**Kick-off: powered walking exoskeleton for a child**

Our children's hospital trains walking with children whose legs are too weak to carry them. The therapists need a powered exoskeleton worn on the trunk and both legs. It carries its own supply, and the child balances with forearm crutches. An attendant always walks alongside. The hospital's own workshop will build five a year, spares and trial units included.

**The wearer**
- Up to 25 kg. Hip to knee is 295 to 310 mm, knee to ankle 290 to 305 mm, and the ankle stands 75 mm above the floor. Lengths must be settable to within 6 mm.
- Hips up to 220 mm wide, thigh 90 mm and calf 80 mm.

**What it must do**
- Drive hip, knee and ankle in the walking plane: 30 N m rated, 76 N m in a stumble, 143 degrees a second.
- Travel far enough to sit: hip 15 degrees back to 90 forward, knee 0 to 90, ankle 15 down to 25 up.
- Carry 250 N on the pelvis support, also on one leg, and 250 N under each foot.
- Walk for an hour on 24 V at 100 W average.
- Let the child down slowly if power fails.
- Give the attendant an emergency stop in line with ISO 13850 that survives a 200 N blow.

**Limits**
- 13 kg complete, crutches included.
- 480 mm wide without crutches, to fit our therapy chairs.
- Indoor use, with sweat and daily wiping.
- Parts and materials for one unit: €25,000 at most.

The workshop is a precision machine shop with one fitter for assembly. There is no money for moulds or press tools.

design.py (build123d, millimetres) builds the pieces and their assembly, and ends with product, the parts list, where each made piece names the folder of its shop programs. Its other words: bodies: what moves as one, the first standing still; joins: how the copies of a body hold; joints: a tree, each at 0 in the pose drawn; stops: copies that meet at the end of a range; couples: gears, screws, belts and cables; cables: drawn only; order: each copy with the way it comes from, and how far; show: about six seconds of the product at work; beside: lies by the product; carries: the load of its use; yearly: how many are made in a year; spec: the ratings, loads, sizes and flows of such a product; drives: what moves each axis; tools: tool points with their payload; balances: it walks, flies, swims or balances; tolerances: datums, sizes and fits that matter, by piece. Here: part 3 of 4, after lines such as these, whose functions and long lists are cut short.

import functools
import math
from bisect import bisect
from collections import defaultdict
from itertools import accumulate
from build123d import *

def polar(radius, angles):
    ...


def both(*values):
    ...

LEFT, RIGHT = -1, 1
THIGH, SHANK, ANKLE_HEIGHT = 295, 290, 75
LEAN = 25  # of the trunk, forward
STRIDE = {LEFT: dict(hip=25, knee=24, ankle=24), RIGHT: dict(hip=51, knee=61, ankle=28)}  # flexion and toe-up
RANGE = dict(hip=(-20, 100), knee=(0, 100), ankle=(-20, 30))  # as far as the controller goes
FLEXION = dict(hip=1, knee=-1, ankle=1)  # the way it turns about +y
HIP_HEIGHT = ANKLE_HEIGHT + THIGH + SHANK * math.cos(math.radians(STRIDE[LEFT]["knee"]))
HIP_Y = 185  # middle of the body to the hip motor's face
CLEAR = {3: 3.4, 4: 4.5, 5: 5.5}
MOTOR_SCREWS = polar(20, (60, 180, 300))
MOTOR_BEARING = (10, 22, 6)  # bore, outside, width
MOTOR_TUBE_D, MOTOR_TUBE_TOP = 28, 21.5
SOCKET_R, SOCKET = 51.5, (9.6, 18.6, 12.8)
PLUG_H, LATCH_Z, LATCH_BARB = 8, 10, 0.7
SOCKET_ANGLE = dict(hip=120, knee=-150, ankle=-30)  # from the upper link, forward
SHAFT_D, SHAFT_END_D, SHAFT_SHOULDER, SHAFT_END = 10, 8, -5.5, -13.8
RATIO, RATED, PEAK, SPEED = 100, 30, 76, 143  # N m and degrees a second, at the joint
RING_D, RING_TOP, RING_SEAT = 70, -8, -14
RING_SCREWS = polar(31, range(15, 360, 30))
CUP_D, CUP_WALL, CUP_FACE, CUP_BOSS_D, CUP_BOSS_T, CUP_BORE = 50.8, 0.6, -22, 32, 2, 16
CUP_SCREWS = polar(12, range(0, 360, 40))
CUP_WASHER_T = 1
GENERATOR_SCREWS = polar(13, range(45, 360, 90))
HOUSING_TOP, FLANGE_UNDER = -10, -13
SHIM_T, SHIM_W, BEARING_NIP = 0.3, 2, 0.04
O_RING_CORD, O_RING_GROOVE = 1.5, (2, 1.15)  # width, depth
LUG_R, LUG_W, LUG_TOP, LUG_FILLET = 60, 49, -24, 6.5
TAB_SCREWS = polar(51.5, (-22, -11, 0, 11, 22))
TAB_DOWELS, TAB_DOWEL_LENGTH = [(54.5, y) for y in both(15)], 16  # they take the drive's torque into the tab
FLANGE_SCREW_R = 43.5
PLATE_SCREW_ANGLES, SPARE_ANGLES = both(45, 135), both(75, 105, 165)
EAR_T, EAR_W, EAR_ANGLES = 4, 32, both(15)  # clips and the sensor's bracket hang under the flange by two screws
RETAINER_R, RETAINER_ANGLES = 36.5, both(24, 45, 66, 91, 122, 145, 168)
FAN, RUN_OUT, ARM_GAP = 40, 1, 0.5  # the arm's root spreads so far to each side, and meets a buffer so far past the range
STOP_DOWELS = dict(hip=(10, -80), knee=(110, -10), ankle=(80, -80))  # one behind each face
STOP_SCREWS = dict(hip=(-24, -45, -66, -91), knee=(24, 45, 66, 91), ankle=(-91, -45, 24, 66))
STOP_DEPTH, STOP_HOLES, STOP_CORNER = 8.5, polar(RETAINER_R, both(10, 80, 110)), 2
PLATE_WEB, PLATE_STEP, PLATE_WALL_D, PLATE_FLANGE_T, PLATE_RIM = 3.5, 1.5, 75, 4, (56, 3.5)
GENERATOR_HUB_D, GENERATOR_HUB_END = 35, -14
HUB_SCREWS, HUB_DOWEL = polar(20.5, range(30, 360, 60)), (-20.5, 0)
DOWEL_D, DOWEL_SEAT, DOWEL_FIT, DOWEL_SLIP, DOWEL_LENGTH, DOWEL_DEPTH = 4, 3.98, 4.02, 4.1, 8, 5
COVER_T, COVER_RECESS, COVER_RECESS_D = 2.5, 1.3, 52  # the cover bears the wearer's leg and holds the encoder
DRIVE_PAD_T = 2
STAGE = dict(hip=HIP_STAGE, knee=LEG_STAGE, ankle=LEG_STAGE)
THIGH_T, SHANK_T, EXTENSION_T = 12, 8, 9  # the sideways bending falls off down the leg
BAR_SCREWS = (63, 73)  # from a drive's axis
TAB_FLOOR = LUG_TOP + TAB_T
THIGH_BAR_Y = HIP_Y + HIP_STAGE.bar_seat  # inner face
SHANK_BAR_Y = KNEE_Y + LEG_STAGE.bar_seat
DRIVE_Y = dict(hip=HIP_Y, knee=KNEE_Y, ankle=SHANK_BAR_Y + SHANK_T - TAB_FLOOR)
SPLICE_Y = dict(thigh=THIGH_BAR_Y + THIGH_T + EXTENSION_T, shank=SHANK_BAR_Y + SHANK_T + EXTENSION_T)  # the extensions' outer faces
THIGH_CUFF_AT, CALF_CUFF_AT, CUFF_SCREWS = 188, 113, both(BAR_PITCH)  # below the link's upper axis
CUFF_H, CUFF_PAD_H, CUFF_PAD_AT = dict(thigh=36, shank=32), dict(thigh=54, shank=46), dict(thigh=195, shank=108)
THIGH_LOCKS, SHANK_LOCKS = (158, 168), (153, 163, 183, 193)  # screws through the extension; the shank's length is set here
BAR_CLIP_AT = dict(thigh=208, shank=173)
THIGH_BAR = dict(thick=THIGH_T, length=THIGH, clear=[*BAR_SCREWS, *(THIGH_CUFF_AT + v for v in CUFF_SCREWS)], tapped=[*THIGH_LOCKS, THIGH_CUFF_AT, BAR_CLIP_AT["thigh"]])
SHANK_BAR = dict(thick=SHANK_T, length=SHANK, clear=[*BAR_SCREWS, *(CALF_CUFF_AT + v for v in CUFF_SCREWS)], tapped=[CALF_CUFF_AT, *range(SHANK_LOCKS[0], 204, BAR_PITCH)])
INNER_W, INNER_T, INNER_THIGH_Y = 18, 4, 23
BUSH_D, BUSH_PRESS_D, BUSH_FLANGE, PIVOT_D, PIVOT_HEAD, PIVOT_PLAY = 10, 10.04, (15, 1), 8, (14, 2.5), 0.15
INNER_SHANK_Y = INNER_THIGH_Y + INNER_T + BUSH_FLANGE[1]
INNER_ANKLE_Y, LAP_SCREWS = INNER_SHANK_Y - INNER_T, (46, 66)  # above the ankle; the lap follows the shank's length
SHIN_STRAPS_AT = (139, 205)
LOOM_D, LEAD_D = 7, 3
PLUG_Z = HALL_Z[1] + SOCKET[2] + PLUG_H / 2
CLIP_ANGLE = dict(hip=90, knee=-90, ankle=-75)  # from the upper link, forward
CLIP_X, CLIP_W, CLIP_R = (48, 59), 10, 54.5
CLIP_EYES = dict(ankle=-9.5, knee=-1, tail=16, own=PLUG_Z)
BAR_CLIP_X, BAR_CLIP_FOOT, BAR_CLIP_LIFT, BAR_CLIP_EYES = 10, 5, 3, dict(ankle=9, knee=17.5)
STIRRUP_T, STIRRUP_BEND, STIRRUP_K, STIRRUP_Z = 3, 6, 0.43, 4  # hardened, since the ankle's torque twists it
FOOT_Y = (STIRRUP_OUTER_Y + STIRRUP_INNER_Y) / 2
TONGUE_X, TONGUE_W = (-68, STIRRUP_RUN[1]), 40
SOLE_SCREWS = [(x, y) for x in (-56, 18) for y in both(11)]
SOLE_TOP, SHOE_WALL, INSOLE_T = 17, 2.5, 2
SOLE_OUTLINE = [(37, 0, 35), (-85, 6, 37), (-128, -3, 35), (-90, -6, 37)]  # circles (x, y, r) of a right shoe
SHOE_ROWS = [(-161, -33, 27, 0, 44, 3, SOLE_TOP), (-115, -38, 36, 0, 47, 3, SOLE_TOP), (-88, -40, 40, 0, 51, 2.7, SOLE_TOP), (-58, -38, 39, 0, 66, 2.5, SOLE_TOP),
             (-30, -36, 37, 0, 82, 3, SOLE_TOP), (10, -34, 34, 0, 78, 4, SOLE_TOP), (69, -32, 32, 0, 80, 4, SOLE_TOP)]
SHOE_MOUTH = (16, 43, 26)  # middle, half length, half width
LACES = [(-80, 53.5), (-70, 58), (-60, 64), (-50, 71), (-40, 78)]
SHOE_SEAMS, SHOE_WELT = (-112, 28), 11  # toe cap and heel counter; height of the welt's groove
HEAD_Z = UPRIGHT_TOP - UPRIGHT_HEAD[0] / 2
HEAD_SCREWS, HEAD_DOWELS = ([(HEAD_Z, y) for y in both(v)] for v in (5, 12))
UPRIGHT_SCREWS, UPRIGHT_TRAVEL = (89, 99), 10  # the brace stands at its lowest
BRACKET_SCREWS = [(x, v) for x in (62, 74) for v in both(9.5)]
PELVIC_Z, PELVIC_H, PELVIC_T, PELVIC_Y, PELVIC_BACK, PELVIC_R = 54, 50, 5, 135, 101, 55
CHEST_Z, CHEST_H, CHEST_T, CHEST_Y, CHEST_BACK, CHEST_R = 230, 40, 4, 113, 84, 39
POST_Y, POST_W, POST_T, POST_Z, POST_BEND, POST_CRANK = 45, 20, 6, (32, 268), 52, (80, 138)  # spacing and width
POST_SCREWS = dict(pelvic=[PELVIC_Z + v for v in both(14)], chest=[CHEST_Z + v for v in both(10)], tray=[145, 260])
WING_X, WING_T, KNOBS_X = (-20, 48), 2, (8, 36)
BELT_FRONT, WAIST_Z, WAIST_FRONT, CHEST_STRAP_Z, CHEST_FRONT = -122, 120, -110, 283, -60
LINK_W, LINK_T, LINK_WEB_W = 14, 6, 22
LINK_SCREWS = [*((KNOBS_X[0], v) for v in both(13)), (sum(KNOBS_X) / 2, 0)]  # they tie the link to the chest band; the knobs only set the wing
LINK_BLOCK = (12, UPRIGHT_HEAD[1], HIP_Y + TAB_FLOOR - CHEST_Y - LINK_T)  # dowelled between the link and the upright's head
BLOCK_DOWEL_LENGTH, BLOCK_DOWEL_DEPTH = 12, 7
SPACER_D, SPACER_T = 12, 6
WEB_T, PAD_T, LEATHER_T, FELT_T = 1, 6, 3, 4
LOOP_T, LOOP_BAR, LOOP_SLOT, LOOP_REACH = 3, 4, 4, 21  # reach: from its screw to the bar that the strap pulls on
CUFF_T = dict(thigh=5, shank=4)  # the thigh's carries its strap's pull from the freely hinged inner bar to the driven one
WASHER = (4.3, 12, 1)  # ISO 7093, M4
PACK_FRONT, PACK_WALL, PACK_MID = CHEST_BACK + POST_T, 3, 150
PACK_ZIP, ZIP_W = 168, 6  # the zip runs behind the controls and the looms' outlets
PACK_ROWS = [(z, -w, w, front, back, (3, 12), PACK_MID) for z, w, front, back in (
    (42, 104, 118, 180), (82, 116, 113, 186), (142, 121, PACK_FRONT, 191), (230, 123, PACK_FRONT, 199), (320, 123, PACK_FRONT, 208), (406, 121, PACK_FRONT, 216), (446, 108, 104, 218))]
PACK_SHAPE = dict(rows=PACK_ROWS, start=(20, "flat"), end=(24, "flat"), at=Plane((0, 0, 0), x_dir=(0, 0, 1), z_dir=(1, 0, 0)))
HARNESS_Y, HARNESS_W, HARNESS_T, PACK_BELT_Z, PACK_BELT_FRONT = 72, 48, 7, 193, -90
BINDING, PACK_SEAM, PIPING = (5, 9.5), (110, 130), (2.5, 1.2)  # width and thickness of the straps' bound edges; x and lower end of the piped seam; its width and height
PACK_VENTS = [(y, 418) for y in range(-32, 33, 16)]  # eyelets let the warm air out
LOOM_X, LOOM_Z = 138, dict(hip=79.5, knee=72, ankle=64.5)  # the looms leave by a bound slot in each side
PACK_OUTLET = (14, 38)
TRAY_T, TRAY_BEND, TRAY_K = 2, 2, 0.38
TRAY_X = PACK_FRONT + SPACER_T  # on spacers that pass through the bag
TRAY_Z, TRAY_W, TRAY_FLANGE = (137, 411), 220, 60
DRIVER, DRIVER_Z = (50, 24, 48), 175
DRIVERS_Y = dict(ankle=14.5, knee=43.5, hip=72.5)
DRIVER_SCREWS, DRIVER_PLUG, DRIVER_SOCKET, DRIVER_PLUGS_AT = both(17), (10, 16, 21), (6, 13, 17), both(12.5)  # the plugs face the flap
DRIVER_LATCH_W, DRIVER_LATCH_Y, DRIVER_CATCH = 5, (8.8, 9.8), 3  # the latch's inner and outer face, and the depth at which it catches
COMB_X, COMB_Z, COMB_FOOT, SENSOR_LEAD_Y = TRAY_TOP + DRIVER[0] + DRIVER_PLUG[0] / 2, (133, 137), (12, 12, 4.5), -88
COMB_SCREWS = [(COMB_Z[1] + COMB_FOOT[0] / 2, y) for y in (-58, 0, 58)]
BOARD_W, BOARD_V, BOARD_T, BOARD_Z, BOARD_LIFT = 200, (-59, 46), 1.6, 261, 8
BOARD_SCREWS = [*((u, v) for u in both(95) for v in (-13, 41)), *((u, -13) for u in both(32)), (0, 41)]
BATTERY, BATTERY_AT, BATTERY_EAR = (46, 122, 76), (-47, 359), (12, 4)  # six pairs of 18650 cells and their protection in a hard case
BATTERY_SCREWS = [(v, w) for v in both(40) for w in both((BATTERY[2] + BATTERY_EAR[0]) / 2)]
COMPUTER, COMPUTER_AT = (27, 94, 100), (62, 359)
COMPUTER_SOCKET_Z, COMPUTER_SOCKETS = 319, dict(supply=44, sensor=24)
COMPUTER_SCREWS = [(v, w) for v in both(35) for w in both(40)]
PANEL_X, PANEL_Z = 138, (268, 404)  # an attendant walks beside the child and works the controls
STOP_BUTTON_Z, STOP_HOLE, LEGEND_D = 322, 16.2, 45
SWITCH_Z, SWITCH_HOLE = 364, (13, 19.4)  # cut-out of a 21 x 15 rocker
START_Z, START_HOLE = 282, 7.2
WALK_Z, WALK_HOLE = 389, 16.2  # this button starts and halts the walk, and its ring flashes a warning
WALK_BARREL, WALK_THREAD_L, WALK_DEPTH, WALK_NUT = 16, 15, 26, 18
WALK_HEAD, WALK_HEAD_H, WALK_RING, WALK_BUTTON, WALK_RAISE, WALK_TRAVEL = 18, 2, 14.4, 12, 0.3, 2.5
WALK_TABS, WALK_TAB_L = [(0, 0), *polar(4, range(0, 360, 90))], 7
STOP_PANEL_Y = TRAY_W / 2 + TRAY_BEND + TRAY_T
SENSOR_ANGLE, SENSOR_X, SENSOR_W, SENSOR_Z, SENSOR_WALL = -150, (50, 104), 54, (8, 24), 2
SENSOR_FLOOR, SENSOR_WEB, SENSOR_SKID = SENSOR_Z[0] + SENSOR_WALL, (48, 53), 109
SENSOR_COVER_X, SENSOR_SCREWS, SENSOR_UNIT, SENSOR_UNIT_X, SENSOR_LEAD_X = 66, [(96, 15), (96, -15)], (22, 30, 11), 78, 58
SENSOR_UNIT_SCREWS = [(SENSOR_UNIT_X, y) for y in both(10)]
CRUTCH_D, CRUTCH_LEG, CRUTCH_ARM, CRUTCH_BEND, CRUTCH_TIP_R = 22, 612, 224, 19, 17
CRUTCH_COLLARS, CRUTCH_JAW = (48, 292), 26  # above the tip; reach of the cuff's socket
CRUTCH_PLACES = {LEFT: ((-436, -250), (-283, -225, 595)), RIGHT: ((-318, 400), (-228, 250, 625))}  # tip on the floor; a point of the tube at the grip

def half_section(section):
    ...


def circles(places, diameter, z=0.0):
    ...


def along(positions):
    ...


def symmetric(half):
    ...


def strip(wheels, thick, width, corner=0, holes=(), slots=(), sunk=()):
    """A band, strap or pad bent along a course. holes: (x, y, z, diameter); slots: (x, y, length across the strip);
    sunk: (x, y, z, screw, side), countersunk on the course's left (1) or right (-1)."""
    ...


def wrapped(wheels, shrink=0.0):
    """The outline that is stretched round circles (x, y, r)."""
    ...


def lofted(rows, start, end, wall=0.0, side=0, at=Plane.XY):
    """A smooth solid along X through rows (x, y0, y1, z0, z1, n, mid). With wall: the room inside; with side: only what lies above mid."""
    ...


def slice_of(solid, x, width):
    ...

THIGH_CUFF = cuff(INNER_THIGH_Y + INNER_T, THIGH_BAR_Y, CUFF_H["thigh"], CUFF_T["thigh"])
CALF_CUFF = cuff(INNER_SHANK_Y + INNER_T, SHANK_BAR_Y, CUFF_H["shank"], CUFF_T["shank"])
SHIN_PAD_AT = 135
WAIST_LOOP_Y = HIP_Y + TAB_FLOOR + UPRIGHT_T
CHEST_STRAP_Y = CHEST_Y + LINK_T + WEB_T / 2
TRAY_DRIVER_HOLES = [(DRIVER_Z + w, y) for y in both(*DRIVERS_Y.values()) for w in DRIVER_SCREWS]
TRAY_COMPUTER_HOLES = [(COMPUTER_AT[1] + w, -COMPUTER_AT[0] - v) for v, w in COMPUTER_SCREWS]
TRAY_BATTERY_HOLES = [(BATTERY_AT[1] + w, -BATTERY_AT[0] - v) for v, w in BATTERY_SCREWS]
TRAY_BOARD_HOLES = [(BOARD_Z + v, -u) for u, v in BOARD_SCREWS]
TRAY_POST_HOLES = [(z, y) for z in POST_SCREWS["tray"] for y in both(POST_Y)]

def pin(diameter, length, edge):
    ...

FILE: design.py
@functools.cache
def right_shoe():
    ends = dict(start=(32, "dome"), end=(31, "z"), side=1)
    with BuildPart() as shoe:
        add(lofted(SHOE_ROWS, **ends))
        for x, z in LACES:
            with BuildSketch(Plane.YZ.offset(x)):
                with Locations((0, z - 1.5)):
                    SlotOverall(30, 7)
            extrude(amount=2, both=True)
        seams = lofted(SHOE_ROWS, wall=-0.8, **ends)
        for x in SHOE_SEAMS:
            add(slice_of(seams, x, 2))
        add(lofted(SHOE_ROWS, wall=SHOE_WALL, **ends), mode=Mode.SUBTRACT)
        with BuildSketch(Plane.XY.offset(SOLE_TOP + 35)):
            with Locations((SHOE_MOUTH[0], 0)):
                Ellipse(*SHOE_MOUTH[1:])
        extrude(amount=ANKLE_HEIGHT, mode=Mode.SUBTRACT)
        extrude(wrapped(SOLE_OUTLINE), amount=SOLE_TOP)
        with BuildSketch(Plane.XY.offset(SHOE_WELT)):
            add(wrapped(SOLE_OUTLINE, -1))
            add(wrapped(SOLE_OUTLINE, 1), mode=Mode.SUBTRACT)
        extrude(amount=1.5, mode=Mode.SUBTRACT)
        with Locations((sum(TONGUE_X) / 2, 0, 0)):  # the waist between heel and tread takes the stirrup
            Box(TONGUE_X[1] - TONGUE_X[0] + 4, 120, 2 * (STIRRUP_Z + STIRRUP_T), mode=Mode.SUBTRACT)
        extrude(circles(SOLE_SCREWS, 4), amount=SOLE_TOP - 1, mode=Mode.SUBTRACT)
        with Locations(Location((SOLE_OUTLINE[0][0] + 28, 0, SOLE_TOP + 3), (0, 90, 0))):  # eyelet for the insole's lead
            Cylinder(LEAD_D - 0.5, 16, mode=Mode.SUBTRACT)
    return shoe.part


def make_insole():
    with BuildPart() as insole:
        extrude(wrapped(SOLE_OUTLINE, 9), amount=INSOLE_T)
    return insole.part

@functools.cache
def backpack():
    """The whole bag with its shoulder straps and belt, in the trunk's frame."""
    down = PACK_BELT_FRONT - HARNESS_T / 2 + 0.4
    over = [(134, 434, 0), (72, 304, 131), (down + 90, 222, 90), (down, PACK_BELT_Z - 11, 0)]
    shoulder, binding = strip(over, HARNESS_T, HARNESS_W - BINDING[0]), strip(over, BINDING[1], BINDING[0])
    piping = slice_of(lofted(wall=-PIPING[1], **PACK_SHAPE), PACK_SEAM[0], PIPING[0]).split(Plane.XY.offset(PACK_SEAM[1]))
    belt = strip(symmetric([(PACK_BELT_FRONT + 45, 68, -45), (0, 75, -60), (PACK_FRONT + 16, 100, 0)]), 1.5, 24)
    with BuildPart() as bag:
        add(lofted(**PACK_SHAPE))
        add(piping)
        with Locations(*(Location((0, y, 0), (90, 0, 0)) for y in both(HARNESS_Y))):
            add(shoulder)
            with Locations(*((0, 0, v) for v in both((HARNESS_W - BINDING[0]) / 2))):
                add(binding)
        with Locations((0, 0, PACK_BELT_Z)):
            add(belt)
        add(lofted(wall=PACK_WALL, **PACK_SHAPE), mode=Mode.SUBTRACT)
        with BuildSketch(Plane.YZ.offset(PACK_FRONT - 1)):
            add(circles([(y, z) for z, y in TRAY_POST_HOLES], SPACER_D))
            add(circles(PACK_VENTS, 10))
        extrude(amount=PACK_WALL + 12, mode=Mode.SUBTRACT)
        with BuildSketch(Plane.XZ):
            with Locations((LOOM_X, LOOM_Z["knee"] + LOOM_D / 2)):
                RectangleRounded(*PACK_OUTLET, 6)
        extrude(amount=TRAY_W, both=True, mode=Mode.SUBTRACT)
        with BuildSketch(Plane.XZ.offset(-TRAY_W / 2 + 5)):
            add(circles([(PANEL_X, STOP_BUTTON_Z)], LEGEND_D + 2))
            add(circles([(PANEL_X, START_Z)], 20))
            add(circles([(PANEL_X, WALK_Z)], 24))
            with Locations((PANEL_X, SWITCH_Z)):
                RectangleRounded(SWITCH_HOLE[1] + 8, SWITCH_HOLE[0] + 8, 4)
        extrude(amount=-30, mode=Mode.SUBTRACT)
    return bag.part


def make_backpack():
    return backpack().split(Plane.YZ.offset(PACK_ZIP - ZIP_W / 2), Keep.BOTTOM)


def make_backpack_flap():
    return backpack().split(Plane.YZ.offset(PACK_ZIP + ZIP_W / 2))


def round_the_bag(wall):
    """The bag's outline where the zip runs."""
    seam, count = Plane.YZ.offset(PACK_ZIP), 160
    rim = seam.to_local_coords(lofted(wall=wall, **PACK_SHAPE).split(seam).faces().sort_by(Axis.X)[0].outer_wire())
    points = [(p.X, p.Y) for p in rim.positions([k / count for k in range(count)])]
    with BuildSketch() as outline:
        with BuildLine():
            for k in range(0, count, 2):
                Spline(points[k], points[k + 1], points[(k + 2) % count])
        make_face()
    return outline.sketch


def make_backpack_zip():
    """The tape between bag and flap, with its raised teeth and slider."""
    outside, inside = round_the_bag(-1.2), round_the_bag(PACK_WALL)
    with BuildPart() as zipper:
        with BuildSketch(Plane.YZ.offset(PACK_ZIP)):
            add(outside)
            with Locations((PACK_ROWS[4][1], PACK_ROWS[4][0])):
                RectangleRounded(8, 24, 2)
            add(inside, mode=Mode.SUBTRACT)
        extrude(amount=ZIP_W / 2, both=True)
    return zipper.part


def block(size, edge, holes=()):
    """A boxed module that stands on z = 0; size: height, width, length."""
    with BuildPart() as module:
        Box(size[2], size[1], size[0], align=(Align.CENTER, Align.CENTER, Align.MIN))
        fillet(module.edges().filter_by(Axis.Z), edge)
        if holes:
            extrude(circles(holes, 3), amount=7, mode=Mode.SUBTRACT)
    return module.part


def make_battery():
    case = block(BATTERY, 5)
    with BuildPart() as battery:
        add(case)
        with BuildSketch():
            with Locations(*((0, v) for v in {v for v, _ in BATTERY_SCREWS})):
                SlotOverall(BATTERY[2] + 2 * BATTERY_EAR[0], BATTERY_EAR[0])
            add(circles([(w, v) for v, w in BATTERY_SCREWS], CLEAR[3]), mode=Mode.SUBTRACT)
        extrude(amount=BATTERY_EAR[1])
        extrude(circles([(BATTERY[2] / 4, 0)], 8, BATTERY[0]), amount=-9, mode=Mode.SUBTRACT)  # socket for the charger
    return battery.part


def make_computer():
    case = block(COMPUTER, 4, [(w, v) for v, w in COMPUTER_SCREWS])
    with BuildPart() as computer:
        add(case)
        with Locations(*((COMPUTER_SOCKET_Z - COMPUTER_AT[1], COMPUTER_AT[0] - y, COMPUTER[0]) for y in COMPUTER_SOCKETS.values())):
            Box(8, 12, 8)
        with Locations(*((12, y, COMPUTER[0]) for y in range(-36, 37, 8))):  # cooling ribs
            Box(60, 4, 10, mode=Mode.SUBTRACT)
    return computer.part


def make_motor_driver():
    case = block(DRIVER, 2, along(DRIVER_SCREWS))
    with BuildPart() as driver:
        add(case)
        with Locations(*((0, y, z) for y in both(DRIVER[1] / 2) for z in range(6, 28, 5))):  # cooling ribs
            Box(DRIVER[2], 4, 2.5, mode=Mode.SUBTRACT)
        with Locations(*((x, 0, DRIVER[0]) for x in DRIVER_PLUGS_AT)):  # keyed sockets for the supply and the loom
            Box(*DRIVER_SOCKET[::-1], align=(Align.CENTER, Align.CENTER, Align.MAX), mode=Mode.SUBTRACT)
            Box(DRIVER_LATCH_W + 0.4, DRIVER_LATCH_Y[1] + 0.1, DRIVER_SOCKET[0], align=(Align.CENTER, Align.MIN, Align.MAX), mode=Mode.SUBTRACT)
            with Locations((0, 0, -DRIVER_CATCH)):  # window for the latch's barb
                Box(DRIVER_LATCH_W + 0.4, DRIVER[1], DRIVER_SOCKET[0] - DRIVER_CATCH, align=(Align.CENTER, Align.MIN, Align.MAX), mode=Mode.SUBTRACT)
    return driver.part


def make_driver_plug():
    with BuildPart() as plug:
        Box(*DRIVER_PLUG, align=(Align.MIN, Align.CENTER, Align.CENTER))
        Box(*(size - 0.1 for size in DRIVER_SOCKET), align=(Align.MAX, Align.CENTER, Align.CENTER))
        with BuildSketch():  # latch
            (inner, outer), back, side, catch = DRIVER_LATCH_Y, DRIVER_PLUG[0], DRIVER_PLUG[1] / 2, -DRIVER_CATCH - 0.1
            Polygon((back, side), (back, outer), (catch, outer), (catch, outer + LATCH_BARB), (catch - 2.5, outer - 0.2), (catch - 2.5, inner), (back - 1.5, inner), (back - 1.5, side), align=None)
        extrude(amount=DRIVER_LATCH_W / 2, both=True)
    return plug.part


def make_stop_button_body():
    with BuildPart() as body:
        revolve(half_section([(0, -5), (6.7, -5), (6.7, 5), (10, 5, 1), (10, 0), (8, 0), (8, -9.5), (0, -9.5)]), Axis.Z)
    return body.part


def make_stop_button_head():
    with BuildPart() as head:
        with Locations((0, 0, 20)):
            Cylinder(15, 14)
        fillet(head.edges().group_by(Axis.Z)[-1], 7)
        fillet(head.edges().group_by(Axis.Z)[0], 1.5)
        extrude(circles([(0, 0)], 13.2, 4), amount=10)
    return head.part


def make_stop_button_contacts():
    with BuildPart() as contacts:
        with Locations((0, 0, -12.5)):
            Box(20, 20, 6)
        with Locations((0, 0, -21.75)):
            with GridLocations(8.8, 0, 2, 1):
                Box(8.5, 17.8, 12.5)
        with Locations((0, 0, -31)):
            with GridLocations(8.8, 13.3, 2, 2):
                Box(2.8, 0.5, 6)
    return contacts.part


def make_main_switch():
    with BuildPart() as switch:
        Box(21, 15, 2, align=(Align.CENTER, Align.CENTER, Align.MIN))
        Box(19, 12.7, 11, align=(Align.CENTER, Align.CENTER, Align.MAX))
        with BuildSketch(Plane.XZ):  # rocker
            Polygon((-8.3, 2), (8.3, 2), (8.3, 5.1), (0, 3.1), (-8.3, 3.1), align=None)
        extrude(amount=5, both=True)
        with Locations(*((x, 0, -11) for x in both(3.5))):  # tabs
            Box(0.8, 4.8, 6.1, align=(Align.CENTER, Align.CENTER, Align.MAX))
    return switch.part


def make_start_button():
    with BuildPart() as button:
        revolve(half_section([(0, 10), (2, 10), (2, 4.5), (3.5, 4.5), (3.5, -TRAY_T), (4.75, -TRAY_T), (4.75, -14), (0, -14)]), Axis.Z)
        with Locations(*((x, 0, -14) for x in both(2))):  # tags
            Box(2, 0.6, 5, align=(Align.CENTER, Align.CENTER, Align.MAX))
    return button.part


def make_walk_body():
    with BuildPart() as body:
        with Locations((0, 0, WALK_HEAD_H / 2)):
            Cylinder(WALK_HEAD / 2, WALK_HEAD_H)
        chamfer(body.edges().sort_by(Axis.Z)[-1], 0.8)
        with Locations((0, 0, -WALK_THREAD_L / 2)):
            Cylinder(WALK_BARREL / 2, WALK_THREAD_L)
        with Locations((0, 0, -WALK_DEPTH / 2)):
            Cylinder(WALK_BARREL / 2 - 1, WALK_DEPTH)  # plastic switch block
        with Locations(*[(x, y, -WALK_DEPTH - WALK_TAB_L / 2) for x, y in WALK_TABS]):
            Box(0.5, 2.8, WALK_TAB_L)
        with Locations(*[Location((x, y, -WALK_DEPTH - WALK_TAB_L + 2), (0, 90, 0)) for x, y in WALK_TABS]):
            Cylinder(0.6, 1, mode=Mode.SUBTRACT)
        with Locations((0, 0, WALK_HEAD_H)):  # light ring round the button
            Cylinder(WALK_RING / 2, 0.5, mode=Mode.SUBTRACT)
        with Locations((0, 0, WALK_HEAD_H - 2.6 - WALK_TRAVEL)):
            Cylinder(WALK_BUTTON / 2 + 0.1, 9, align=(Align.CENTER, Align.CENTER, Align.MIN), mode=Mode.SUBTRACT)
    return body.part


def make_walk_button():
    with BuildPart() as button:
        with Locations((0, 0, WALK_HEAD_H - 2.5)):
            Cylinder(WALK_BUTTON / 2, 2.5 + WALK_RAISE, align=(Align.CENTER, Align.CENTER, Align.MIN))
        fillet(button.edges().sort_by(Axis.Z)[-1], 0.25)
    return button.part


def make_walk_nut():
    with BuildPart() as nut:
        with BuildSketch(Plane.XY.offset(-TRAY_T)):
            RegularPolygon(WALK_NUT / 2, 6, major_radius=False)
            Circle(WALK_BARREL / 2 + 0.04, mode=Mode.SUBTRACT)
        extrude(amount=-3)
    return nut.part


def panel_nut(thread, flats, height):
    with BuildPart() as nut:
        with BuildSketch():
            RegularPolygon(flats / 2, 6, major_radius=False)
            Circle(thread / 2, mode=Mode.SUBTRACT)
        extrude(amount=height)
    return nut.part


CRUTCH_ELBOW = Location((0, 0, CRUTCH_LEG), (0, CRUTCH_BEND, 0))  # a crutch stands along z, its grip toward -x


def make_crutch_tube():
    with BuildPart() as tube:
        with BuildLine() as path:
            FilletPolyline((0, 0, 0), (0, 0, CRUTCH_LEG), (CRUTCH_ELBOW * Pos(0, 0, CRUTCH_ARM)).position, radius=80)
        with BuildSketch():
            Circle(CRUTCH_D / 2)
            Circle(CRUTCH_D / 2 - 1.3, mode=Mode.SUBTRACT)
        sweep(path=path.line)
        with Locations(*(Location((0, 0, z), (90, 0, 0)) for z in range(75, 280, 25))):  # holes that set the length
            Hole(2.5)
    return tube.part


def make_crutch_grip():
    with BuildPart() as grip:
        with BuildSketch(Plane.XZ) as web:
            Polygon((0, CRUTCH_LEG - 62), (0, CRUTCH_LEG + 8), (-45, CRUTCH_LEG + 12), (-45, CRUTCH_LEG - 8), (-20, CRUTCH_LEG - 24), (-12, CRUTCH_LEG - 62), align=None)
        extrude(amount=8, both=True)
        with Locations((0, 0, CRUTCH_LEG - 27)):
            Cylinder(CRUTCH_D / 2 + 4, 76)
        with Locations(Location((-18, 0, CRUTCH_LEG - 2), (0, -72, 0))):
            add(pin(27, 96, 4))
            with Locations((4, 0, 90)):
                add(pin(42, 14, 5))
        with BuildLine(mode=Mode.PRIVATE) as path:
            FilletPolyline((0, 0, 0), (0, 0, CRUTCH_LEG), (CRUTCH_ELBOW * Pos(0, 0, CRUTCH_ARM)).position, radius=80)
        sweep(circles([(0, 0)], CRUTCH_D), path=path.line, mode=Mode.SUBTRACT)
    return grip.part


def make_crutch_cuff():
    with BuildPart() as cuff_part:
        with BuildSketch(Plane.XY.offset(CRUTCH_ARM - 22)):
            with Locations((-58, 0)):
                Ellipse(50, 42)
                Ellipse(46.5, 38.5, mode=Mode.SUBTRACT)
            with Locations((-108, 0)):
                Rectangle(30, 30, mode=Mode.SUBTRACT)
            Circle(CRUTCH_D / 2 + 4)
        extrude(amount=36)
        with BuildSketch(Plane.XY.offset(CRUTCH_ARM - 22)):  # the socket's jaws, which hold the band
            with Locations((-58, 0)):
                Ellipse(52, 44)
                Ellipse(48, 40, mode=Mode.SUBTRACT)
            Rectangle(2 * CRUTCH_JAW, 4 * CRUTCH_JAW, mode=Mode.INTERSECT)
        extrude(amount=36)
        chamfer(cuff_part.faces().sort_by(Axis.Z)[-1].edges(), 0.8)
        extrude(circles([(0, 0)], CRUTCH_D, CRUTCH_ARM), amount=-30, mode=Mode.SUBTRACT)
    return cuff_part.part


def make_crutch_tip():
    with BuildPart() as tip:
        Sphere(CRUTCH_TIP_R)
        Cone(CRUTCH_TIP_R, CRUTCH_D / 2 + 2.5, 30, align=(Align.CENTER, Align.CENTER, Align.MIN))
        extrude(circles([(0, 0)], CRUTCH_D), amount=30, mode=Mode.SUBTRACT)
    return tip.part


# ================================================================ places, bodies and order of assembly
SIDES = {LEFT: "left", RIGHT: "right"}
LINKS = dict(hip=("trunk", "thigh"), knee=("thigh", "shank"), ankle=("shank", "foot"))  # the links above and below each drive
X, Y, Z = Vector(1, 0, 0), Vector(0, 1, 0), Vector(0, 0, 1)
TRUNK = Pos(0, 0, HIP_HEIGHT) * Rot(0, -LEAN, 0)
FRAME = {"trunk": TRUNK}
for side, word in SIDES.items():
    for (joint, (upper, lower)), drop in zip(LINKS.items(), (0, THIGH, SHANK)):
        FRAME[f"{word} {lower}"] = FRAME.get(f"{word} {upper}", TRUNK) * Pos(0, 0, -drop) * Rot(0, FLEXION[joint] * STRIDE[side][joint], 0)
TRAY = TRUNK * Location(Plane((TRAY_X, 0, 0), x_dir=Z, z_dir=X))
FLIP = Rot(180, 0, 0)
at, bodies, joins, order = defaultdict(list), defaultdict(list), [], []


def link(side, name):
    return name if name == "trunk" else f"{SIDES[side]} {name}"


def outward(side, frame, y, z=0, up=1):
    """x along the link and z away from the wearer, y from the middle."""
    return frame * Location(Plane((0, side * y, z), x_dir=Z * up, z_dir=Y * side))


def level(side, frame, z, y=0):
    """x backward and y away from the wearer: for what goes round a limb."""
    return frame * Pos(0, side * y, z) * (FLIP if side == LEFT else Pos())


def upright_plate(side, frame, y, thick, z):
    """x up and y backward on both sides: for flat pieces that are turned over."""
    return frame * Location(Plane((0, y if side == RIGHT else -y - thick, z), x_dir=Z, z_dir=Y))


def heading(frame, way):
    return [round(v, 4) for v in (frame * Pos(way)).position - frame.position]


def spots(frame, places, z, turn=Pos()):
    return [frame * Pos(x, y, z) * turn for x, y in places]


def new(name, body, *places):
    """Adds copies of a piece to a body and gives their names."""
    first = len(at[name]) + 1
    at[name] += places
    names = [f"{name}-{first + k}" for k in range(len(places))]
    bodies[body] += names
    return names


def put(steps, copies, frame=None, way=Z, travel=70, on=None, how=None):
    """One step of the assembly, from the way given in frame; on, how: what the copies are joined to."""
    steps.append({"put": copies} if frame is None else {"put": copies, "from": heading(frame, way), "travel": travel})
    joins.extend([copy, on, how] for copy in copies if on)
    return copies[0]


def thread_in(steps, copies, on=None, how=None):
    # Straps are threaded through their loops; pads come with their straps, and an insole is bent in through the shoe's mouth
    steps.append({"put": copies, "in_place": "threaded"})
    joins.extend([copy, on, how] for copy in copies if on)
    return copies[0]


def group(name, steps):
    order.append({"group": name, "steps": steps})
    return [f"@{name}"]


joints, drives, couples, stops, cables = [], [], [], [], []
MOTOR, CASE, CLIP = {}, {}, {}  # frames of each drive


def drive(side, joint):
    """Builds one disc drive aside, and gives its group."""
    name, (upper, lower) = f"{SIDES[side]} {joint}", (link(side, v) for v in LINKS[joint])
    rotor_body, stage = f"{name} rotor", STAGE[joint]
    axis = FRAME[lower].position
    case = CASE[side, joint] = outward(side, Pos(axis - FRAME[upper].position) * FRAME[upper], DRIVE_Y[joint])
    out = outward(side, FRAME[lower], DRIVE_Y[joint])
    motor = MOTOR[side, joint] = case * Rot(0, 0, -side * SOCKET_ANGLE[joint])

    steps = []
    hub = put(steps, new("Generator hub", rotor_body, motor))
    generator = put(steps, new("Wave generator", rotor_body, motor), motor, -Z, 20)
    put(steps, new("Generator screw, thread lock", rotor_body, *spots(motor, GENERATOR_SCREWS, SHAFT_SHOULDER)), motor, Z, 20)
    generator_set = group(f"{name} generator", steps)

    steps = []
    plate = put(steps, new("Motor plate", upper, motor))
    put(steps, new("Shaft seal", upper, motor), motor, Z, 15, plate, "press")
    fixed = [copy for piece in ("Motor stator", "Motor flange", "Motor Hall board", "Motor socket") for copy in new(piece, upper, motor)]
    fixed += new("Motor bearing", upper, motor * Pos(0, 0, 0.5), motor * Pos(0, 0, MOTOR_TUBE_TOP - MOTOR_BEARING[2]))
    rotor = new("Motor rotor", rotor_body, motor)
    put(steps, fixed + rotor, motor, Z, 25)
    put(steps, new("Motor screw, thread lock", upper, *spots(motor, MOTOR_SCREWS, -PLATE_WEB, FLIP)), motor, -Z, 25)
    steps.append({"put": new("Shaft key", rotor_body, motor), "path": [[6 * v for v in heading(motor, X)], [-20 * v for v in heading(motor, Z)]]})
    put(steps, generator_set, motor, -Z, 20)
    put(steps, new("Large washer", rotor_body, motor * Pos(0, 0, GENERATOR_HUB_END - 1)), motor, -Z, 15)
    put(steps, new("Shaft screw, thread lock", rotor_body, motor * Pos(0, 0, GENERATOR_HUB_END - 1) * FLIP), motor, -Z, 20)
    motor_set = group(f"{name} motor", steps)

    def own(piece):
        return f"Hip {piece[0].lower()}{piece[1:]}" if joint == "hip" else piece

    steps, lid = [], case * Pos(0, 0, stage.cover_top)
    cover = put(steps, new("Drive cover", upper, lid))
    put(steps, new("Encoder board", upper, lid * Pos(0, 0, -COVER_RECESS)), case, Z, 20, cover, "glue")
    encoder_set = group(f"{name} encoder", steps)

    steps = []
    if joint == "ankle":
        arm = put(steps, new(f"{SIDES[side].title()} stirrup", lower, FRAME[lower] * Pos(0, side * FOOT_Y, STIRRUP_Z - ANKLE_HEIGHT)))
    else:
        arm = put(steps, new(f"{joint.title()} arm", lower, out * Rot(0, 0, 180)))
    put(steps, new(own("Shroud"), lower, out * Rot(0, 0, 180)), case, Z, 20, arm, "glue")
    arm_set = group(f"{name} arm", steps)

    def forward(angles, radius=RETAINER_R):
        return polar(radius, [-side * a for a in angles])

    steps = []
    barrel = put(steps, new(own("Housing"), upper, case))
    put(steps, new(own("Stop dowel"), upper, *spots(case, forward(STOP_DOWELS[joint]), stage.bottom + STOP_DEPTH - stage.dowel_length)), case, -Z, 20, barrel, "press")
    put(steps, new("Tab dowel", upper, *spots(case, TAB_DOWELS, stage.bottom)), case, Z, 25, barrel, "press")
    put(steps, new(own("Housing shim"), upper, case * Pos(0, 0, stage.bearing_top)), case, -Z, 25)
    rolling = new("Hip bearing rollers" if joint == "hip" else "Bearing balls", upper, case)
    put(steps, new(own("Bearing outer ring"), upper, case) + rolling + new(own("Bearing inner ring"), lower, out), case, -Z, 25)
    put(steps, new("Bearing retainer", upper, case * Pos(0, 0, stage.retainer_face)), case, -Z, 20)
    put(steps, new("Retainer screw, thread lock", upper, *spots(case, forward(a for a in RETAINER_ANGLES if a not in STOP_SCREWS[joint]), stage.retainer_face, FLIP)), case, -Z, 20)
    output = put(steps, new(own("Output hub"), lower, out), case, Z, 40)
    put(steps, new("Output dowel", lower, out * Pos(*HUB_DOWEL, stage.hub_face + DOWEL_DEPTH - DOWEL_LENGTH)), case, -Z, 15, output, "press")
    put(steps, new("Encoder magnet", lower, out * Pos(0, 0, stage.hub_end)), case, -Z, 10, output, "glue")
    cup = put(steps, new("Flexspline", lower, out), case, Z, 25)
    put(steps, new("Cup washer", lower, out * Pos(0, 0, CUP_FACE + CUP_BOSS_T)), case, Z, 25)
    put(steps, new("Cup screw, thread lock", lower, *spots(out, CUP_SCREWS, CUP_FACE + CUP_BOSS_T + CUP_WASHER_T)), case, Z, 30)
    put(steps, new("Circular spline", upper, case), case, Z, 15)
    put(steps, new("Ring screw, thread lock", upper, *spots(case, RING_SCREWS, RING_TOP)), case, Z, 20)
    put(steps, new("O-ring", upper, case * Pos(0, 0, HOUSING_TOP - O_RING_GROOVE[1] / 2)), case, Z, 15)
    put(steps, new("Link tab", upper, case), case, Z, 30)
    put(steps, new("Tab screw, thread lock", upper, *spots(case, TAB_SCREWS, TAB_FLOOR)), case, Z, 25)
    put(steps, motor_set, case, Z, 25)
    clip = CLIP[side, joint] = case * Rot(0, 0, -side * CLIP_ANGLE[joint])
    ears = [CLIP_ANGLE[joint] + a for a in ([0] if joint == "ankle" else EAR_ANGLES)]
    put(steps, new("Lead clip" if joint == "ankle" else "Drive clip", upper, clip), clip, X, 30)
    if (side, joint) == (LEFT, "hip"):
        ears += [SENSOR_ANGLE + a for a in EAR_ANGLES]
        put(steps, sensor(case * Rot(0, 0, SENSOR_ANGLE)), case * Rot(0, 0, SENSOR_ANGLE), X, 30)
    put(steps, new("Plate screw, thread lock", upper, *spots(case, forward((a for a in PLATE_SCREW_ANGLES if a not in ears), FLANGE_SCREW_R), FLANGE_UNDER, FLIP)), case, -Z, 35)
    put(steps, new("Ear screw, thread lock", upper, *spots(case, forward(ears, FLANGE_SCREW_R), FLANGE_UNDER - EAR_T, FLIP)), case, -Z, 35)
    put(steps, new(own("Hub shim"), lower, out * Pos(0, 0, stage.bearing_low - SHIM_T)), case, -Z, 15)
    put(steps, new(own("Bearing spacer"), lower, out), case, -Z, 15)
    arc = case * Pos(0, 0, stage.retainer_face - stage.stop_t / 2) * (FLIP if side == RIGHT else Pos())
    put(steps, new(f"{joint.title()} stop", upper, arc), case, -Z, 20)
    stop = put(steps, new(f"{joint.title()} buffer", upper, arc), case, -Z, 20)
    put(steps, arm_set, case, -Z, 90 if joint == "ankle" else 25)
    screw_name, thick = ("Stirrup screw, thread lock", STIRRUP_T) if joint == "ankle" else (own("Arm screw, thread lock"), stage.arm_t)
    put(steps, new(screw_name, lower, *spots(out, HUB_SCREWS, stage.hub_face - thick, FLIP)), case, -Z, 20)
    put(steps, encoder_set, case, -Z, 20)
    put(steps, new(own("Cover screw, thread lock"), upper, *spots(lid, forward(STOP_SCREWS[joint]), -COVER_T, FLIP)), case, -Z, 25)
    put(steps, new("Drive pad", upper, lid * Pos(0, 0, -COVER_T - DRIVE_PAD_T)), case, -Z, 10, cover, "glue")
    put(steps, new("Motor plug", upper, motor), case, Z, 20, fixed[3], "snap")

    low, high = (v - STRIDE[side][joint] for v in RANGE[joint])
    hinge = {"type": "hinge", "on": upper, "at": list(case.position), "axis": [0, FLEXION[joint], 0]}
    joints.extend([{"name": name, "moves": lower, "range": [low, high], **hinge}, {"name": rotor_body, "moves": rotor_body, **hinge}])
    stops.extend({"joint": name, "at": end, "between": [arm, stop]} for end in (low - RUN_OUT, high + RUN_OUT))
    couples.append({"follows": rotor_body, "drive": name, "ratio": -RATIO, "between": [generator, cup], "unit": True})
    drives.append({"joint": name, "by": [fixed[0], *rotor], "rated": RATED, "peak": PEAK, "speed": SPEED, "brake": False})
    return group(f"{name} drive", steps)


def sensor(frame):
    """The trunk's inertial unit in its box, behind the left hip drive."""
    steps = []
    put(steps, new("Sensor bracket", "trunk", frame))
    put(steps, new("Sensor box", "trunk", frame), frame, Z, 20)
    put(steps, new("Inertial unit", "trunk", frame * Pos(SENSOR_UNIT_X, 0, SENSOR_FLOOR)), frame, Z, 30)
    put(steps, new("Ear screw, thread lock", "trunk", *spots(frame, SENSOR_UNIT_SCREWS, SENSOR_Z[0] - EAR_T, FLIP)), frame, -Z, 15)
    put(steps, new("Sensor cover", "trunk", frame), frame, Z, 30)
    put(steps, new("Sensor guard", "trunk", frame), frame, Z, 15)
    put(steps, new("Sensor cover screw", "trunk", *spots(frame, SENSOR_SCREWS, SENSOR_Z[1] + SENSOR_WALL + 2)), frame, Z, 20)
    return group("sensor", steps)


def cuff_set(side, body, part, name, band, drop, inner_bar):
    """The cuff on its inner bar, and its pad over the screws."""
    frame, steps = level(side, FRAME[body], -drop), []
    shell = put(steps, new(name, body, frame))
    put(steps, inner_bar, frame, -Y, 30)
    put(steps, new("Inner bar screw, thread lock", body, *(frame * Pos(x, y + CUFF_T[part], z) * Rot(-90, 0, 0) for x, y, z, *_ in band["sunk"])), frame, Y, 20)
    put(steps, new(f"{name} pad", body, level(side, FRAME[body], -CUFF_PAD_AT[part])), frame, Z, 60, shell, "glue")
    return group(f"{body} cuff", steps)


def bushed_bar(side, body, name, y, z):
    steps, seat = [], outward(side, FRAME[body], y, z)
    bar = put(steps, new(name, body, upright_plate(side, FRAME[body], y, INNER_T, z)))
    put(steps, new("Pivot bush", body, seat), seat, Z, 15, bar, "press")
    return group(f"{body} bushed bar", steps)


def fix_strap(steps, body, seat):
    put(steps, new("Large washer", body, seat), seat, Z, 15)
    put(steps, new("Strap screw, thread lock", body, seat * Pos(0, 0, WASHER[2])), seat, Z, 20)


def leg(side):
    word = SIDES[side]
    thigh, shank, foot = (link(side, v) for v in ("thigh", "shank", "foot"))
    disc = {joint: drive(side, joint) for joint in LINKS}
    cuffs = {thigh: cuff_set(side, thigh, "thigh", "Thigh cuff", THIGH_CUFF, THIGH_CUFF_AT, bushed_bar(side, thigh, "Inner thigh bar", INNER_THIGH_Y, -THIGH)),
             shank: cuff_set(side, shank, "shank", "Calf cuff", CALF_CUFF, CALF_CUFF_AT, new("Inner shank bar", shank, upright_plate(side, FRAME[shank], INNER_SHANK_Y, INNER_T, -SHANK)))}
    ankle_bar = bushed_bar(side, shank, "Inner ankle bar", INNER_ANKLE_Y, -SHANK)
    steps, wide = [], Y * side

    def screws(name, body, y, drops, way=1):
        frame = outward(side, FRAME[body], y, up=-1)
        put(steps, new(name, body, *spots(frame, along(drops), 0, Pos() if way > 0 else FLIP)), frame, Z * way, 25)

    def strap_end(body, y, drop):
        fix_strap(steps, body, outward(side, FRAME[body], y - WEB_T, -drop) * FLIP)

    put(steps, disc["hip"])
    put(steps, new("Trunk upright", "trunk", outward(side, TRUNK, HIP_Y + TAB_FLOOR)), TRUNK, wide)
    screws("Heavy bar screw, thread lock", "trunk", WAIST_LOOP_Y, [-x for x in BAR_SCREWS])
    for part, y, bar, locks, below, (top_screw, lock_screw) in (("thigh", THIGH_BAR_Y, THIGH_BAR, THIGH_LOCKS, "knee", ("Heavy bar", "Heavy bar")),
                                                                 ("shank", SHANK_BAR_Y, SHANK_BAR, SHANK_LOCKS, "ankle", ("Bar", "Long"))):
        body, length = link(side, part), bar["length"]
        put(steps, new(f"{part.title()} bar", body, outward(side, FRAME[body], y, up=-1)), TRUNK, wide)
        screws(f"{top_screw} screw, thread lock", body, y + bar["thick"], BAR_SCREWS)
        put(steps, new("Extension bar", body, outward(side, FRAME[body], SPLICE_Y[part], -length) * FLIP), TRUNK, wide)
        screws(f"{lock_screw} screw, thread lock", body, SPLICE_Y[part], locks)
        put(steps, disc[below], FRAME[body], -Z, 120)
        screws("Long screw, thread lock", body, SPLICE_Y[part], [length - x for x in BAR_SCREWS])

    sole = FRAME[foot] * Pos(0, side * FOOT_Y, -ANKLE_HEIGHT)
    shoe_steps = []
    shoe = put(shoe_steps, new(f"{word.title()} shoe", foot, sole))
    thread_in(shoe_steps, new("Pressure insole", foot, sole * Pos(0, 0, SOLE_TOP) * (Pos() if side == RIGHT else Pos(0, 0, INSOLE_T) * FLIP)), shoe, "glue")
    steps.append({"put": group(f"{word} shoe", shoe_steps), "path": [[8 * v for v in heading(sole, Z)], [-200 * v for v in heading(sole, X)]]})
    put(steps, new("Sole screw, thread lock", foot, *spots(sole, SOLE_SCREWS, STIRRUP_Z, FLIP)), sole, -Z, 20)

    for body, outer_y, middle, name in ((shank, SHANK_BAR_Y + SHANK_T, CALF_CUFF_AT, "Calf cuff screw, thread lock"), (thigh, SPLICE_Y["thigh"], THIGH_CUFF_AT, "Thigh cuff screw, thread lock")):
        put(steps, cuffs[body], TRUNK, -wide, 150)
        screws(name, body, outer_y, [middle + v for v in CUFF_SCREWS])
    put(steps, ankle_bar, TRUNK, -wide, 40)
    screws("Lap screw, thread lock", shank, INNER_ANKLE_Y, [SHANK - x for x in LAP_SCREWS], -1)
    for body, y, thick in ((shank, INNER_THIGH_Y, INNER_T), (foot, INNER_ANKLE_Y, STIRRUP_T)):
        seat = outward(side, FRAME[body], y)
        put(steps, new("Pivot pin", body, seat), seat, -Z, 20)
        put(steps, new("Pivot screw, thread lock", body, seat * Pos(0, 0, INNER_T + BUSH_FLANGE[1] + thick)), seat, Z, 15)

    for body, y, outer_y, middle, name in ((thigh, INNER_THIGH_Y, SPLICE_Y["thigh"], THIGH_CUFF_AT, "Thigh"), (shank, INNER_SHANK_Y, SHANK_BAR_Y + SHANK_T, CALF_CUFF_AT, "Calf")):
        put(steps, new(f"{name} loop", body, level(side, FRAME[body], -middle, outer_y) * Rot(-90, 0, 0)), TRUNK, wide, 30)
        screws("Heavy bar screw, thread lock" if body == thigh else "Short screw, thread lock", body, outer_y + LOOP_T, [middle])
        strap = thread_in(steps, new(f"{name} strap", body, level(side, FRAME[body], -middle)))
        strap_end(body, y, middle)
        if body == thigh:
            put(steps, new("Thigh pad", body, level(side, FRAME[body], -middle)), FRAME[body], Z, 70, strap, "sew")
    straps = [strap]
    for name, drop in zip(("Shin strap", "Ankle strap"), SHIN_STRAPS_AT):
        straps.append(thread_in(steps, new(name, shank, level(side, FRAME[shank], -drop))))
        strap_end(shank, INNER_SHANK_Y, drop)
    pad = thread_in(steps, new("Shin pad", shank, level(side, FRAME[shank], -SHIN_PAD_AT)))
    joins.extend([pad, strap, "sew"] for strap in straps)
    for part, turn in (("thigh", 0), ("shank", 90 * side)):
        body = link(side, part)
        seat = outward(side, FRAME[body], SPLICE_Y[part], -BAR_CLIP_AT[part]) * Rot(0, 0, turn)
        put(steps, new("Bar clip", body, seat), seat, Z, 30)
        put(steps, new("Clip screw, thread lock", body, seat * Pos(0, 0, BAR_CLIP_FOOT)), seat, Z, 30)
    return group(f"{word} leg", steps)

def electrics():
    """The tray with all that it carries, but for the controls."""
    steps, top = [], TRAY * Pos(0, 0, TRAY_T)
    tray = put(steps, new("Tray", "trunk", TRAY))
    put(steps, new("Clinch nut M5", "trunk", *spots(top, TRAY_POST_HOLES, 0)), TRAY, Z, 15, tray, "press")
    put(steps, new("Clinch nut M3", "trunk", *spots(TRAY, TRAY_BATTERY_HOLES + COMB_SCREWS, 0, FLIP)), TRAY, -Z, 15, tray, "press")
    put(steps, new("Board standoff", "trunk", *spots(TRAY, TRAY_BOARD_HOLES, 0)), TRAY, -Z, 20, tray, "press")
    put(steps, new("Computer", "trunk", top * Pos(COMPUTER_AT[1], -COMPUTER_AT[0], 0)), TRAY, Z)
    places = [top * Pos(DRIVER_Z, y, 0) for y in both(*DRIVERS_Y.values())]
    modules = new("Motor driver", "trunk", *places)
    put(steps, modules, TRAY, Z)
    put(steps, new("Module screw, thread lock", "trunk", *spots(TRAY, TRAY_DRIVER_HOLES + TRAY_COMPUTER_HOLES, 0, FLIP)), TRAY, -Z, 15)
    for x in DRIVER_PLUGS_AT:
        sockets = [place * Pos(x, 0, DRIVER[0]) * Rot(0, -90, 0) for place in places]
        plugs = new("Driver plug", "trunk", *sockets)
        put(steps, plugs, sockets[0], X, 20)
        joins.extend([plug, module, "snap"] for plug, module in zip(plugs, modules))
    put(steps, new("Power board", "trunk", BOARD_PLACE), TRAY, Z)
    put(steps, new("Module screw, thread lock", "trunk", *spots(BOARD_PLACE, BOARD_SCREWS, BOARD_T)), TRAY, Z, 20)
    put(steps, new("Loom comb", "trunk", TRAY), TRAY, -X, 30)
    put(steps, new("Module screw, thread lock", "trunk", *spots(top, COMB_SCREWS, COMB_FOOT[2])), TRAY, Z)
    put(steps, new("Battery", "trunk", top * Pos(BATTERY_AT[1], -BATTERY_AT[0], 0)), TRAY, Z)
    put(steps, new("Battery screw, nylon patch", "trunk", *spots(top, TRAY_BATTERY_HOLES, BATTERY_EAR[1])), TRAY, Z)
    return tray, group("electrics", steps)


def controls(steps, tray):
    """They are fitted through the holes in the bag's side."""
    panel = TRUNK * Location(Plane((PANEL_X, STOP_PANEL_Y, STOP_BUTTON_Z), x_dir=X, z_dir=Y))
    put(steps, new("Stop legend", "trunk", panel), panel, Z, 20)
    button = new("Stop button body", "trunk", panel * Pos(0, 0, 1))
    head = new("Stop button head", "stop button", panel * Pos(0, 0, 1))
    put(steps, button + head, panel, Z, 20)
    put(steps, new("Stop button nut", "trunk", panel * Pos(0, 0, -TRAY_T)), panel, -Z, 20)
    put(steps, new("Stop button contacts", "trunk", panel * Pos(0, 0, 1)), panel, -Z, 20)
    put(steps, new("Main switch", "trunk", panel * Pos(0, STOP_BUTTON_Z - SWITCH_Z, 0)), panel, Z, 25, tray, "snap")
    for name, way in (("Start button", -Z), ("Start button nut", Z)):
        put(steps, new(name, "trunk", panel * Pos(0, STOP_BUTTON_Z - START_Z, 0)), panel, way, 15)
    walk = panel * Pos(0, STOP_BUTTON_Z - WALK_Z, 0)
    plunger = new("Walk button body", "trunk", walk) + new("Walk button", "walk button", walk)
    put(steps, plunger, panel, Z, 45)
    put(steps, new("Walk button nut", "trunk", walk), panel, -Z, 40)
    joints.append({"name": "walk button", "type": "slide", "on": "trunk", "moves": "walk button", "at": list(walk.position), "axis": [0, -1, 0], "range": [0, WALK_TRAVEL]})
    joints.append({"name": "stop button", "type": "slide", "on": "trunk", "moves": "stop button", "at": list(panel.position), "axis": [0, -1, 0], "range": [0, 4], "holds_by": button + head})


def strap_link_set(side):
    steps, seat = [], outward(side, TRUNK, CHEST_Y + LINK_T)
    block_copy = put(steps, new("Link block", "trunk", seat * Pos(HEAD_Z, 0, 0)))
    for way, z in ((-Z, BLOCK_DOWEL_DEPTH - BLOCK_DOWEL_LENGTH), (Z, LINK_BLOCK[2] - BLOCK_DOWEL_DEPTH)):
        put(steps, new("Block dowel", "trunk", *spots(seat, HEAD_DOWELS, z)), seat, way, 15, block_copy, "press")
    put(steps, new("Strap link", "trunk", upright_plate(side, TRUNK, CHEST_Y, LINK_T, CHEST_Z)), seat, -Z, 20)
    put(steps, new("Bar screw, thread lock", "trunk", *spots(seat, HEAD_SCREWS, -LINK_T, FLIP)), seat, -Z, 25)
    return group(f"{SIDES[side]} strap link", steps)


def trunk_frame():
    steps, middle = [], lambda z: TRUNK * Pos(0, 0, z)
    back = lambda x: TRUNK * Location(Plane((x, 0, 0), x_dir=Z, z_dir=X))
    band = put(steps, new("Pelvic band", "trunk", middle(PELVIC_Z)))
    for side in SIDES:
        seat = outward(side, TRUNK, PELVIC_Y)
        put(steps, new("Hip bracket", "trunk", seat * Rot(90, 0, 0)), seat, Z, 20)
        put(steps, new("Bracket screw, thread lock", "trunk", *spots(seat, BRACKET_SCREWS, -PELVIC_T, FLIP)), seat, -Z, 20)
    posts = new("Back post", "trunk", *(TRUNK * Pos(0, y, 0) * Rot(90, 0, 0) for y in both(POST_Y)))
    put(steps, posts, TRUNK, X, 40)
    put(steps, new("Post screw, thread lock", "trunk", *spots(back(PELVIC_BACK + POST_T), [(z, y) for z in POST_SCREWS["pelvic"] for y in both(POST_Y)], 0)), TRUNK, X, 20)
    chest = put(steps, new("Chest band", "trunk", middle(CHEST_Z)), TRUNK, -X, 40)
    put(steps, new("Post screw, thread lock", "trunk", *spots(back(PACK_FRONT), [(z, y) for z in POST_SCREWS["chest"] for y in both(POST_Y)], 0)), TRUNK, X, 20)
    for side in SIDES:
        seat = outward(side, TRUNK, CHEST_Y)
        put(steps, strap_link_set(side), seat, Z, 30)
        put(steps, new("Link screw, thread lock", "trunk", *spots(seat, [(CHEST_Z + z, side * x) for x, z in LINK_SCREWS], -CHEST_T, FLIP)), seat, -Z, 20)
    put(steps, new("Pelvic pad", "trunk", middle(PELVIC_Z)), TRUNK, -Z, 70, band, "glue")
    put(steps, new("Chest band pad", "trunk", middle(CHEST_Z)), TRUNK, -Z, 50, chest, "glue")
    bag = put(steps, new("Backpack", "trunk", TRUNK), TRUNK, Z, 300)
    put(steps, new("Spacer", "trunk", *spots(TRAY, TRAY_POST_HOLES, -SPACER_T)), TRUNK, X)
    tray, loaded_tray = electrics()
    put(steps, loaded_tray, TRUNK, X, 100)
    put(steps, new("Tray screw, thread lock", "trunk", *spots(back(CHEST_BACK), TRAY_POST_HOLES, 0, FLIP)), TRUNK, -X, 25)
    for post, place in zip(posts, at["Back post"]):
        put(steps, new("Post pad", "trunk", place), TRUNK, -X, 20, post, "glue")
    controls(steps, tray)
    zipper = put(steps, new("Backpack zip", "trunk", TRUNK), TRUNK, X, 80, bag, "sew")
    put(steps, new("Backpack flap", "trunk", TRUNK), TRUNK, X, 80, zipper, "sew")  # it opens for charging, fuses and plugs
    for side in SIDES:
        seat, knobs = outward(side, TRUNK, CHEST_Y), [(CHEST_Z, side * x) for x in KNOBS_X]
        put(steps, new("Chest wing", "trunk", upright_plate(side, TRUNK, CHEST_Y + LINK_T, WING_T, CHEST_Z)), seat, Z, 30)
        put(steps, new("Chest knob", "trunk", *spots(seat, knobs, LINK_T + WING_T)), seat, Z, 30)
    strap = thread_in(steps, new("Chest strap", "trunk", middle(CHEST_STRAP_Z)))
    for side in SIDES:
        fix_strap(steps, "trunk", outward(side, TRUNK, CHEST_STRAP_Y + WEB_T / 2, CHEST_STRAP_Z) * Pos(0, side * KNOBS_X[0], 0))
    thread_in(steps, new("Back pad", "trunk", middle(CHEST_STRAP_Z + 8)), strap, "sew")
    thread_in(steps, new("Breast pad", "trunk", back(CHEST_FRONT + WEB_T / 2) * Pos(CHEST_STRAP_Z, 0, 0)), strap, "sew")
    return band, group("trunk frame", steps)


def crutch(side):
    (x, y), grip = CRUTCH_PLACES[side]
    tip = Vector(x, y, CRUTCH_TIP_R)
    lean = (Vector(grip) - tip).normalized()
    frame = Location(Plane(tip, x_dir=Y.cross(lean), z_dir=lean))
    tube, *fittings = [copy for name in ("Crutch tube", "Crutch grip", "Crutch tip") for copy in new(name, "trunk", frame)] + new("Crutch cuff", "trunk", frame * CRUTCH_ELBOW)
    fittings += new("Crutch collar", "trunk", *(frame * Pos(0, 0, z) for z in CRUTCH_COLLARS))
    joins.extend([fitting, tube, "press"] for fitting in fittings)
    return [tube, *fittings]


BOARD_PLACE = TRUNK * Location(Plane((TRAY_X + TRAY_T + BOARD_LIFT, 0, BOARD_Z), x_dir=Y, z_dir=X))
bodies["trunk"] = []
pelvic_band, frame_group = trunk_frame()
legs = {side: leg(side) for side in SIDES}
put(order, frame_group)
waist_loops = []
for side in SIDES:
    seat = outward(side, TRUNK, WAIST_LOOP_Y)
    put(order, legs[side], seat, Z, 200)
    put(order, new("Heavy bar screw, thread lock", "trunk", *spots(seat, along(UPRIGHT_SCREWS) + HEAD_SCREWS, 0)), seat, Z, 25)
    waist_loops.append(put(order, new("Waist loop", "trunk", level(side, TRUNK, WAIST_Z, WAIST_LOOP_Y) * Rot(-90, 0, 0)), seat, Z, 25))
    put(order, new("Short screw, thread lock", "trunk", seat * Pos(WAIST_Z, 0, LOOP_T)), seat, Z, 25)
# Belt and waist strap are folded back and closed with hook and loop tape, not knotted
belt = thread_in(order, new("Hip belt", "trunk", TRUNK * Pos(0, 0, PELVIC_Z)), pelvic_band, "tie")
thread_in(order, new("Belt pad", "trunk", TRUNK * Pos(0, 0, PELVIC_Z)), belt, "sew")
waist = thread_in(order, new("Waist strap", "trunk", TRUNK * Pos(0, 0, WAIST_Z)))
joins.extend([waist, loop, "tie"] for loop in waist_loops)
thread_in(order, new("Waist pad", "trunk", TRUNK * Pos(0, 0, WAIST_Z)), waist, "sew")
crutches = {side: crutch(side) for side in SIDES}
for side in SIDES:
    put(order, crutches[side], Pos(), Y * side, 200)

# Rails and leads
#   Battery, 24 V 6 Ah        25.2 V when full; 50 A, and 90 A for 2 s. Two 4.5 mm wires to the power board's 60 A inlet; it is charged by its own socket.
#   Logic rail, 24 V          3 A fuse of its own, main switch (4 mm lead). It feeds the drivers' logic, which stays up after a stop, and a 12 V converter
#                             for the computer (5 mm lead, with CAN, the RUN, CLOSE and WARN outputs, the walk button, and the read-back of stop, latch,
#                             battery and both drive rails).
#   Walk and warning          the walk button (3 mm lead) starts the walk, and halts it with both feet down and the drives holding. WARN works its ring and
#                             the board's sounder: at 22 V, with ten minutes left, and at any fault. At 21 V the computer halts the walk itself.
#   Stop chain                both contacts of the stop button in series (4 mm lead), then a latch that the start button sets (3 mm lead) and the
#                             computer's RUN output holds. It feeds the precharge and every relay coil, and the drivers' enable inputs by a switch that
#                             closes after the coils have pulled in, and opens before they drop out.
#   Drive rails, 24 V         one to each leg, 18 A rated: 30 A fuse, 30 A DC relay, and a chopper that burns braking energy above 27 V. The computer closes
#                             the relays once the rails are charged, and doesn't start if a rail stays up after a stop.
#                             A 15 A fuse and a 6 mm lead (18 A, with logic, enable and CAN) to each of the six drivers (10 A, 20 A peak).
#   Motors, 6 A, 15 A peak    one 7 mm loom from each driver: three phases, and screened pairs for Hall sensors, encoder and insole. The motor's own plug
#                             bears 13 A without end, and the peak for the 2 s that the driver allows.
#   Short-circuit braking     a 4 mm lead takes each motor's phases to two 16 A relays that short them whenever the drives are cut or the power fails. It shares
#                             the driver's outlet (two 13 A pins a phase), so no driver runs without it. Before the child is strapped in, the computer runs each
#                             joint, drops CLOSE and reads from the Hall counts that both relays brake it.
#                             The joints yield at some 10 degrees a second under the wearer's weight. There are no holding brakes.
#   Encoders, 5 V 50 mA       from the drivers, by the loom's 3 mm tail, which has a plug of its own on the encoder board. The driver reads the absolute angle
#                             by SSI on two RS-422 pairs, clock and data, and slows the joint to 40 degrees a second over the last 10 degrees of its range.
#   Insoles, 5 V              a 3 mm lead to the second socket of the ankle's encoder board; heel and toe go to that driver's two analogue inputs.
#   Inertial unit, 5 V        3 mm lead to the computer.
def point(body, frame, place, way, side=RIGHT):
    """A point of a cable with its direction, given in frame for the right side."""
    place, way = (Vector(x, side * y, z) for x, y, z in (place, way))
    return [body, [round(v, 2) for v in (frame * Pos(place)).position], heading(frame, way.normalized())]


def cable(d, points, finish="black rubber"):
    cables.append({"d": d, "finish": finish, "through": points})


def way_along(side, name, *points):
    return [point(link(side, name), FRAME[link(side, name)], *p, side) for p in points]


UP, DOWN, BACK, FORWARD = (0, 0, 1), (0, 0, -1), (1, 0, 0), (-1, 0, 0)


def round_drive(side, joint, *points):
    """Points (angle forward from the upper link, radius, z) about a drive, each with its way (outward, forward round the axis, z)."""
    body, case = link(side, LINKS[joint][0]), CASE[side, joint]
    return [point(body, case * Rot(0, 0, -side * angle), (radius, 0, z), way, -side) for (angle, radius, z), way in points]


def through_clip(side, joint, eye):
    """Away from the upper link, through an eye of a drive's clip."""
    way = math.copysign(1, CLIP_ANGLE[joint])
    return [point(link(side, LINKS[joint][0]), CLIP[side, joint], (CLIP_R, way * v, CLIP_EYES[eye]), (0, way, 0), -side) for v in both(-CLIP_W / 2)]


def into_plug(side, joint, z=PLUG_Z):
    """Round the motor, into the side of its plug."""
    way = 1 if joint == "hip" else -1
    return [point(link(side, LINKS[joint][0]), MOTOR[side, joint], (SOCKET_R + 1.3, -way * SOCKET[1] / 2, z), (0, way, 0), -side)]


def loom(side, joint):
    """Out of the backpack's side, between hip bracket and tab, and down the outside of the leg."""
    y, z, lane = DRIVERS_Y[joint], LOOM_Z[joint], HIP_Y + LUG_TOP - 5.5
    points = way_along(side, "trunk", ((COMB_X, y, DRIVER_Z - PLUG_END), DOWN), ((COMB_X, y, COMB_Z[0]), DOWN), ((LOOM_X, y + 36, z), (0, 1, 0)),
                       *([((LOOM_X, 112, z), (0, 1, 0))] if joint != "hip" else []), ((100, lane, z), FORWARD), ((-4, lane, z), FORWARD))
    points += round_drive(side, "hip", ROUND_HIP[joint]) + through_clip(side, "hip", "own" if joint == "hip" else joint)
    if joint == "hip":
        return cable(LOOM_D, points + into_plug(side, joint))
    y, z, (bow, way) = SPLICE_Y["thigh"] + BAR_CLIP_EYES[joint], BAR_CLIP_X - BAR_CLIP_AT["thigh"], HIP_BOW[side]
    points += way_along(side, "thigh", ((bow[0], y + bow[1], bow[2]), way), *(((x, y, z), BACK) for x in both(-CLIP_W / 2)))
    points += through_clip(side, "knee", "own" if joint == "knee" else joint)
    if joint == "knee":
        return cable(LOOM_D, points + into_plug(side, joint))
    y = SPLICE_Y["shank"] + BAR_CLIP_EYES[joint]
    points += way_along(side, "shank", *KNEE_BOW[side], *(((BAR_CLIP_X, y, v - BAR_CLIP_AT["shank"]), DOWN) for v in both(CLIP_W / 2)), *ANKLE_BOW)
    cable(LOOM_D, points + round_drive(side, joint, ((SOCKET_ANGLE[joint], SOCKET_R + SOCKET[0] / 2, PLUG_Z), (-1, 0, 0))))
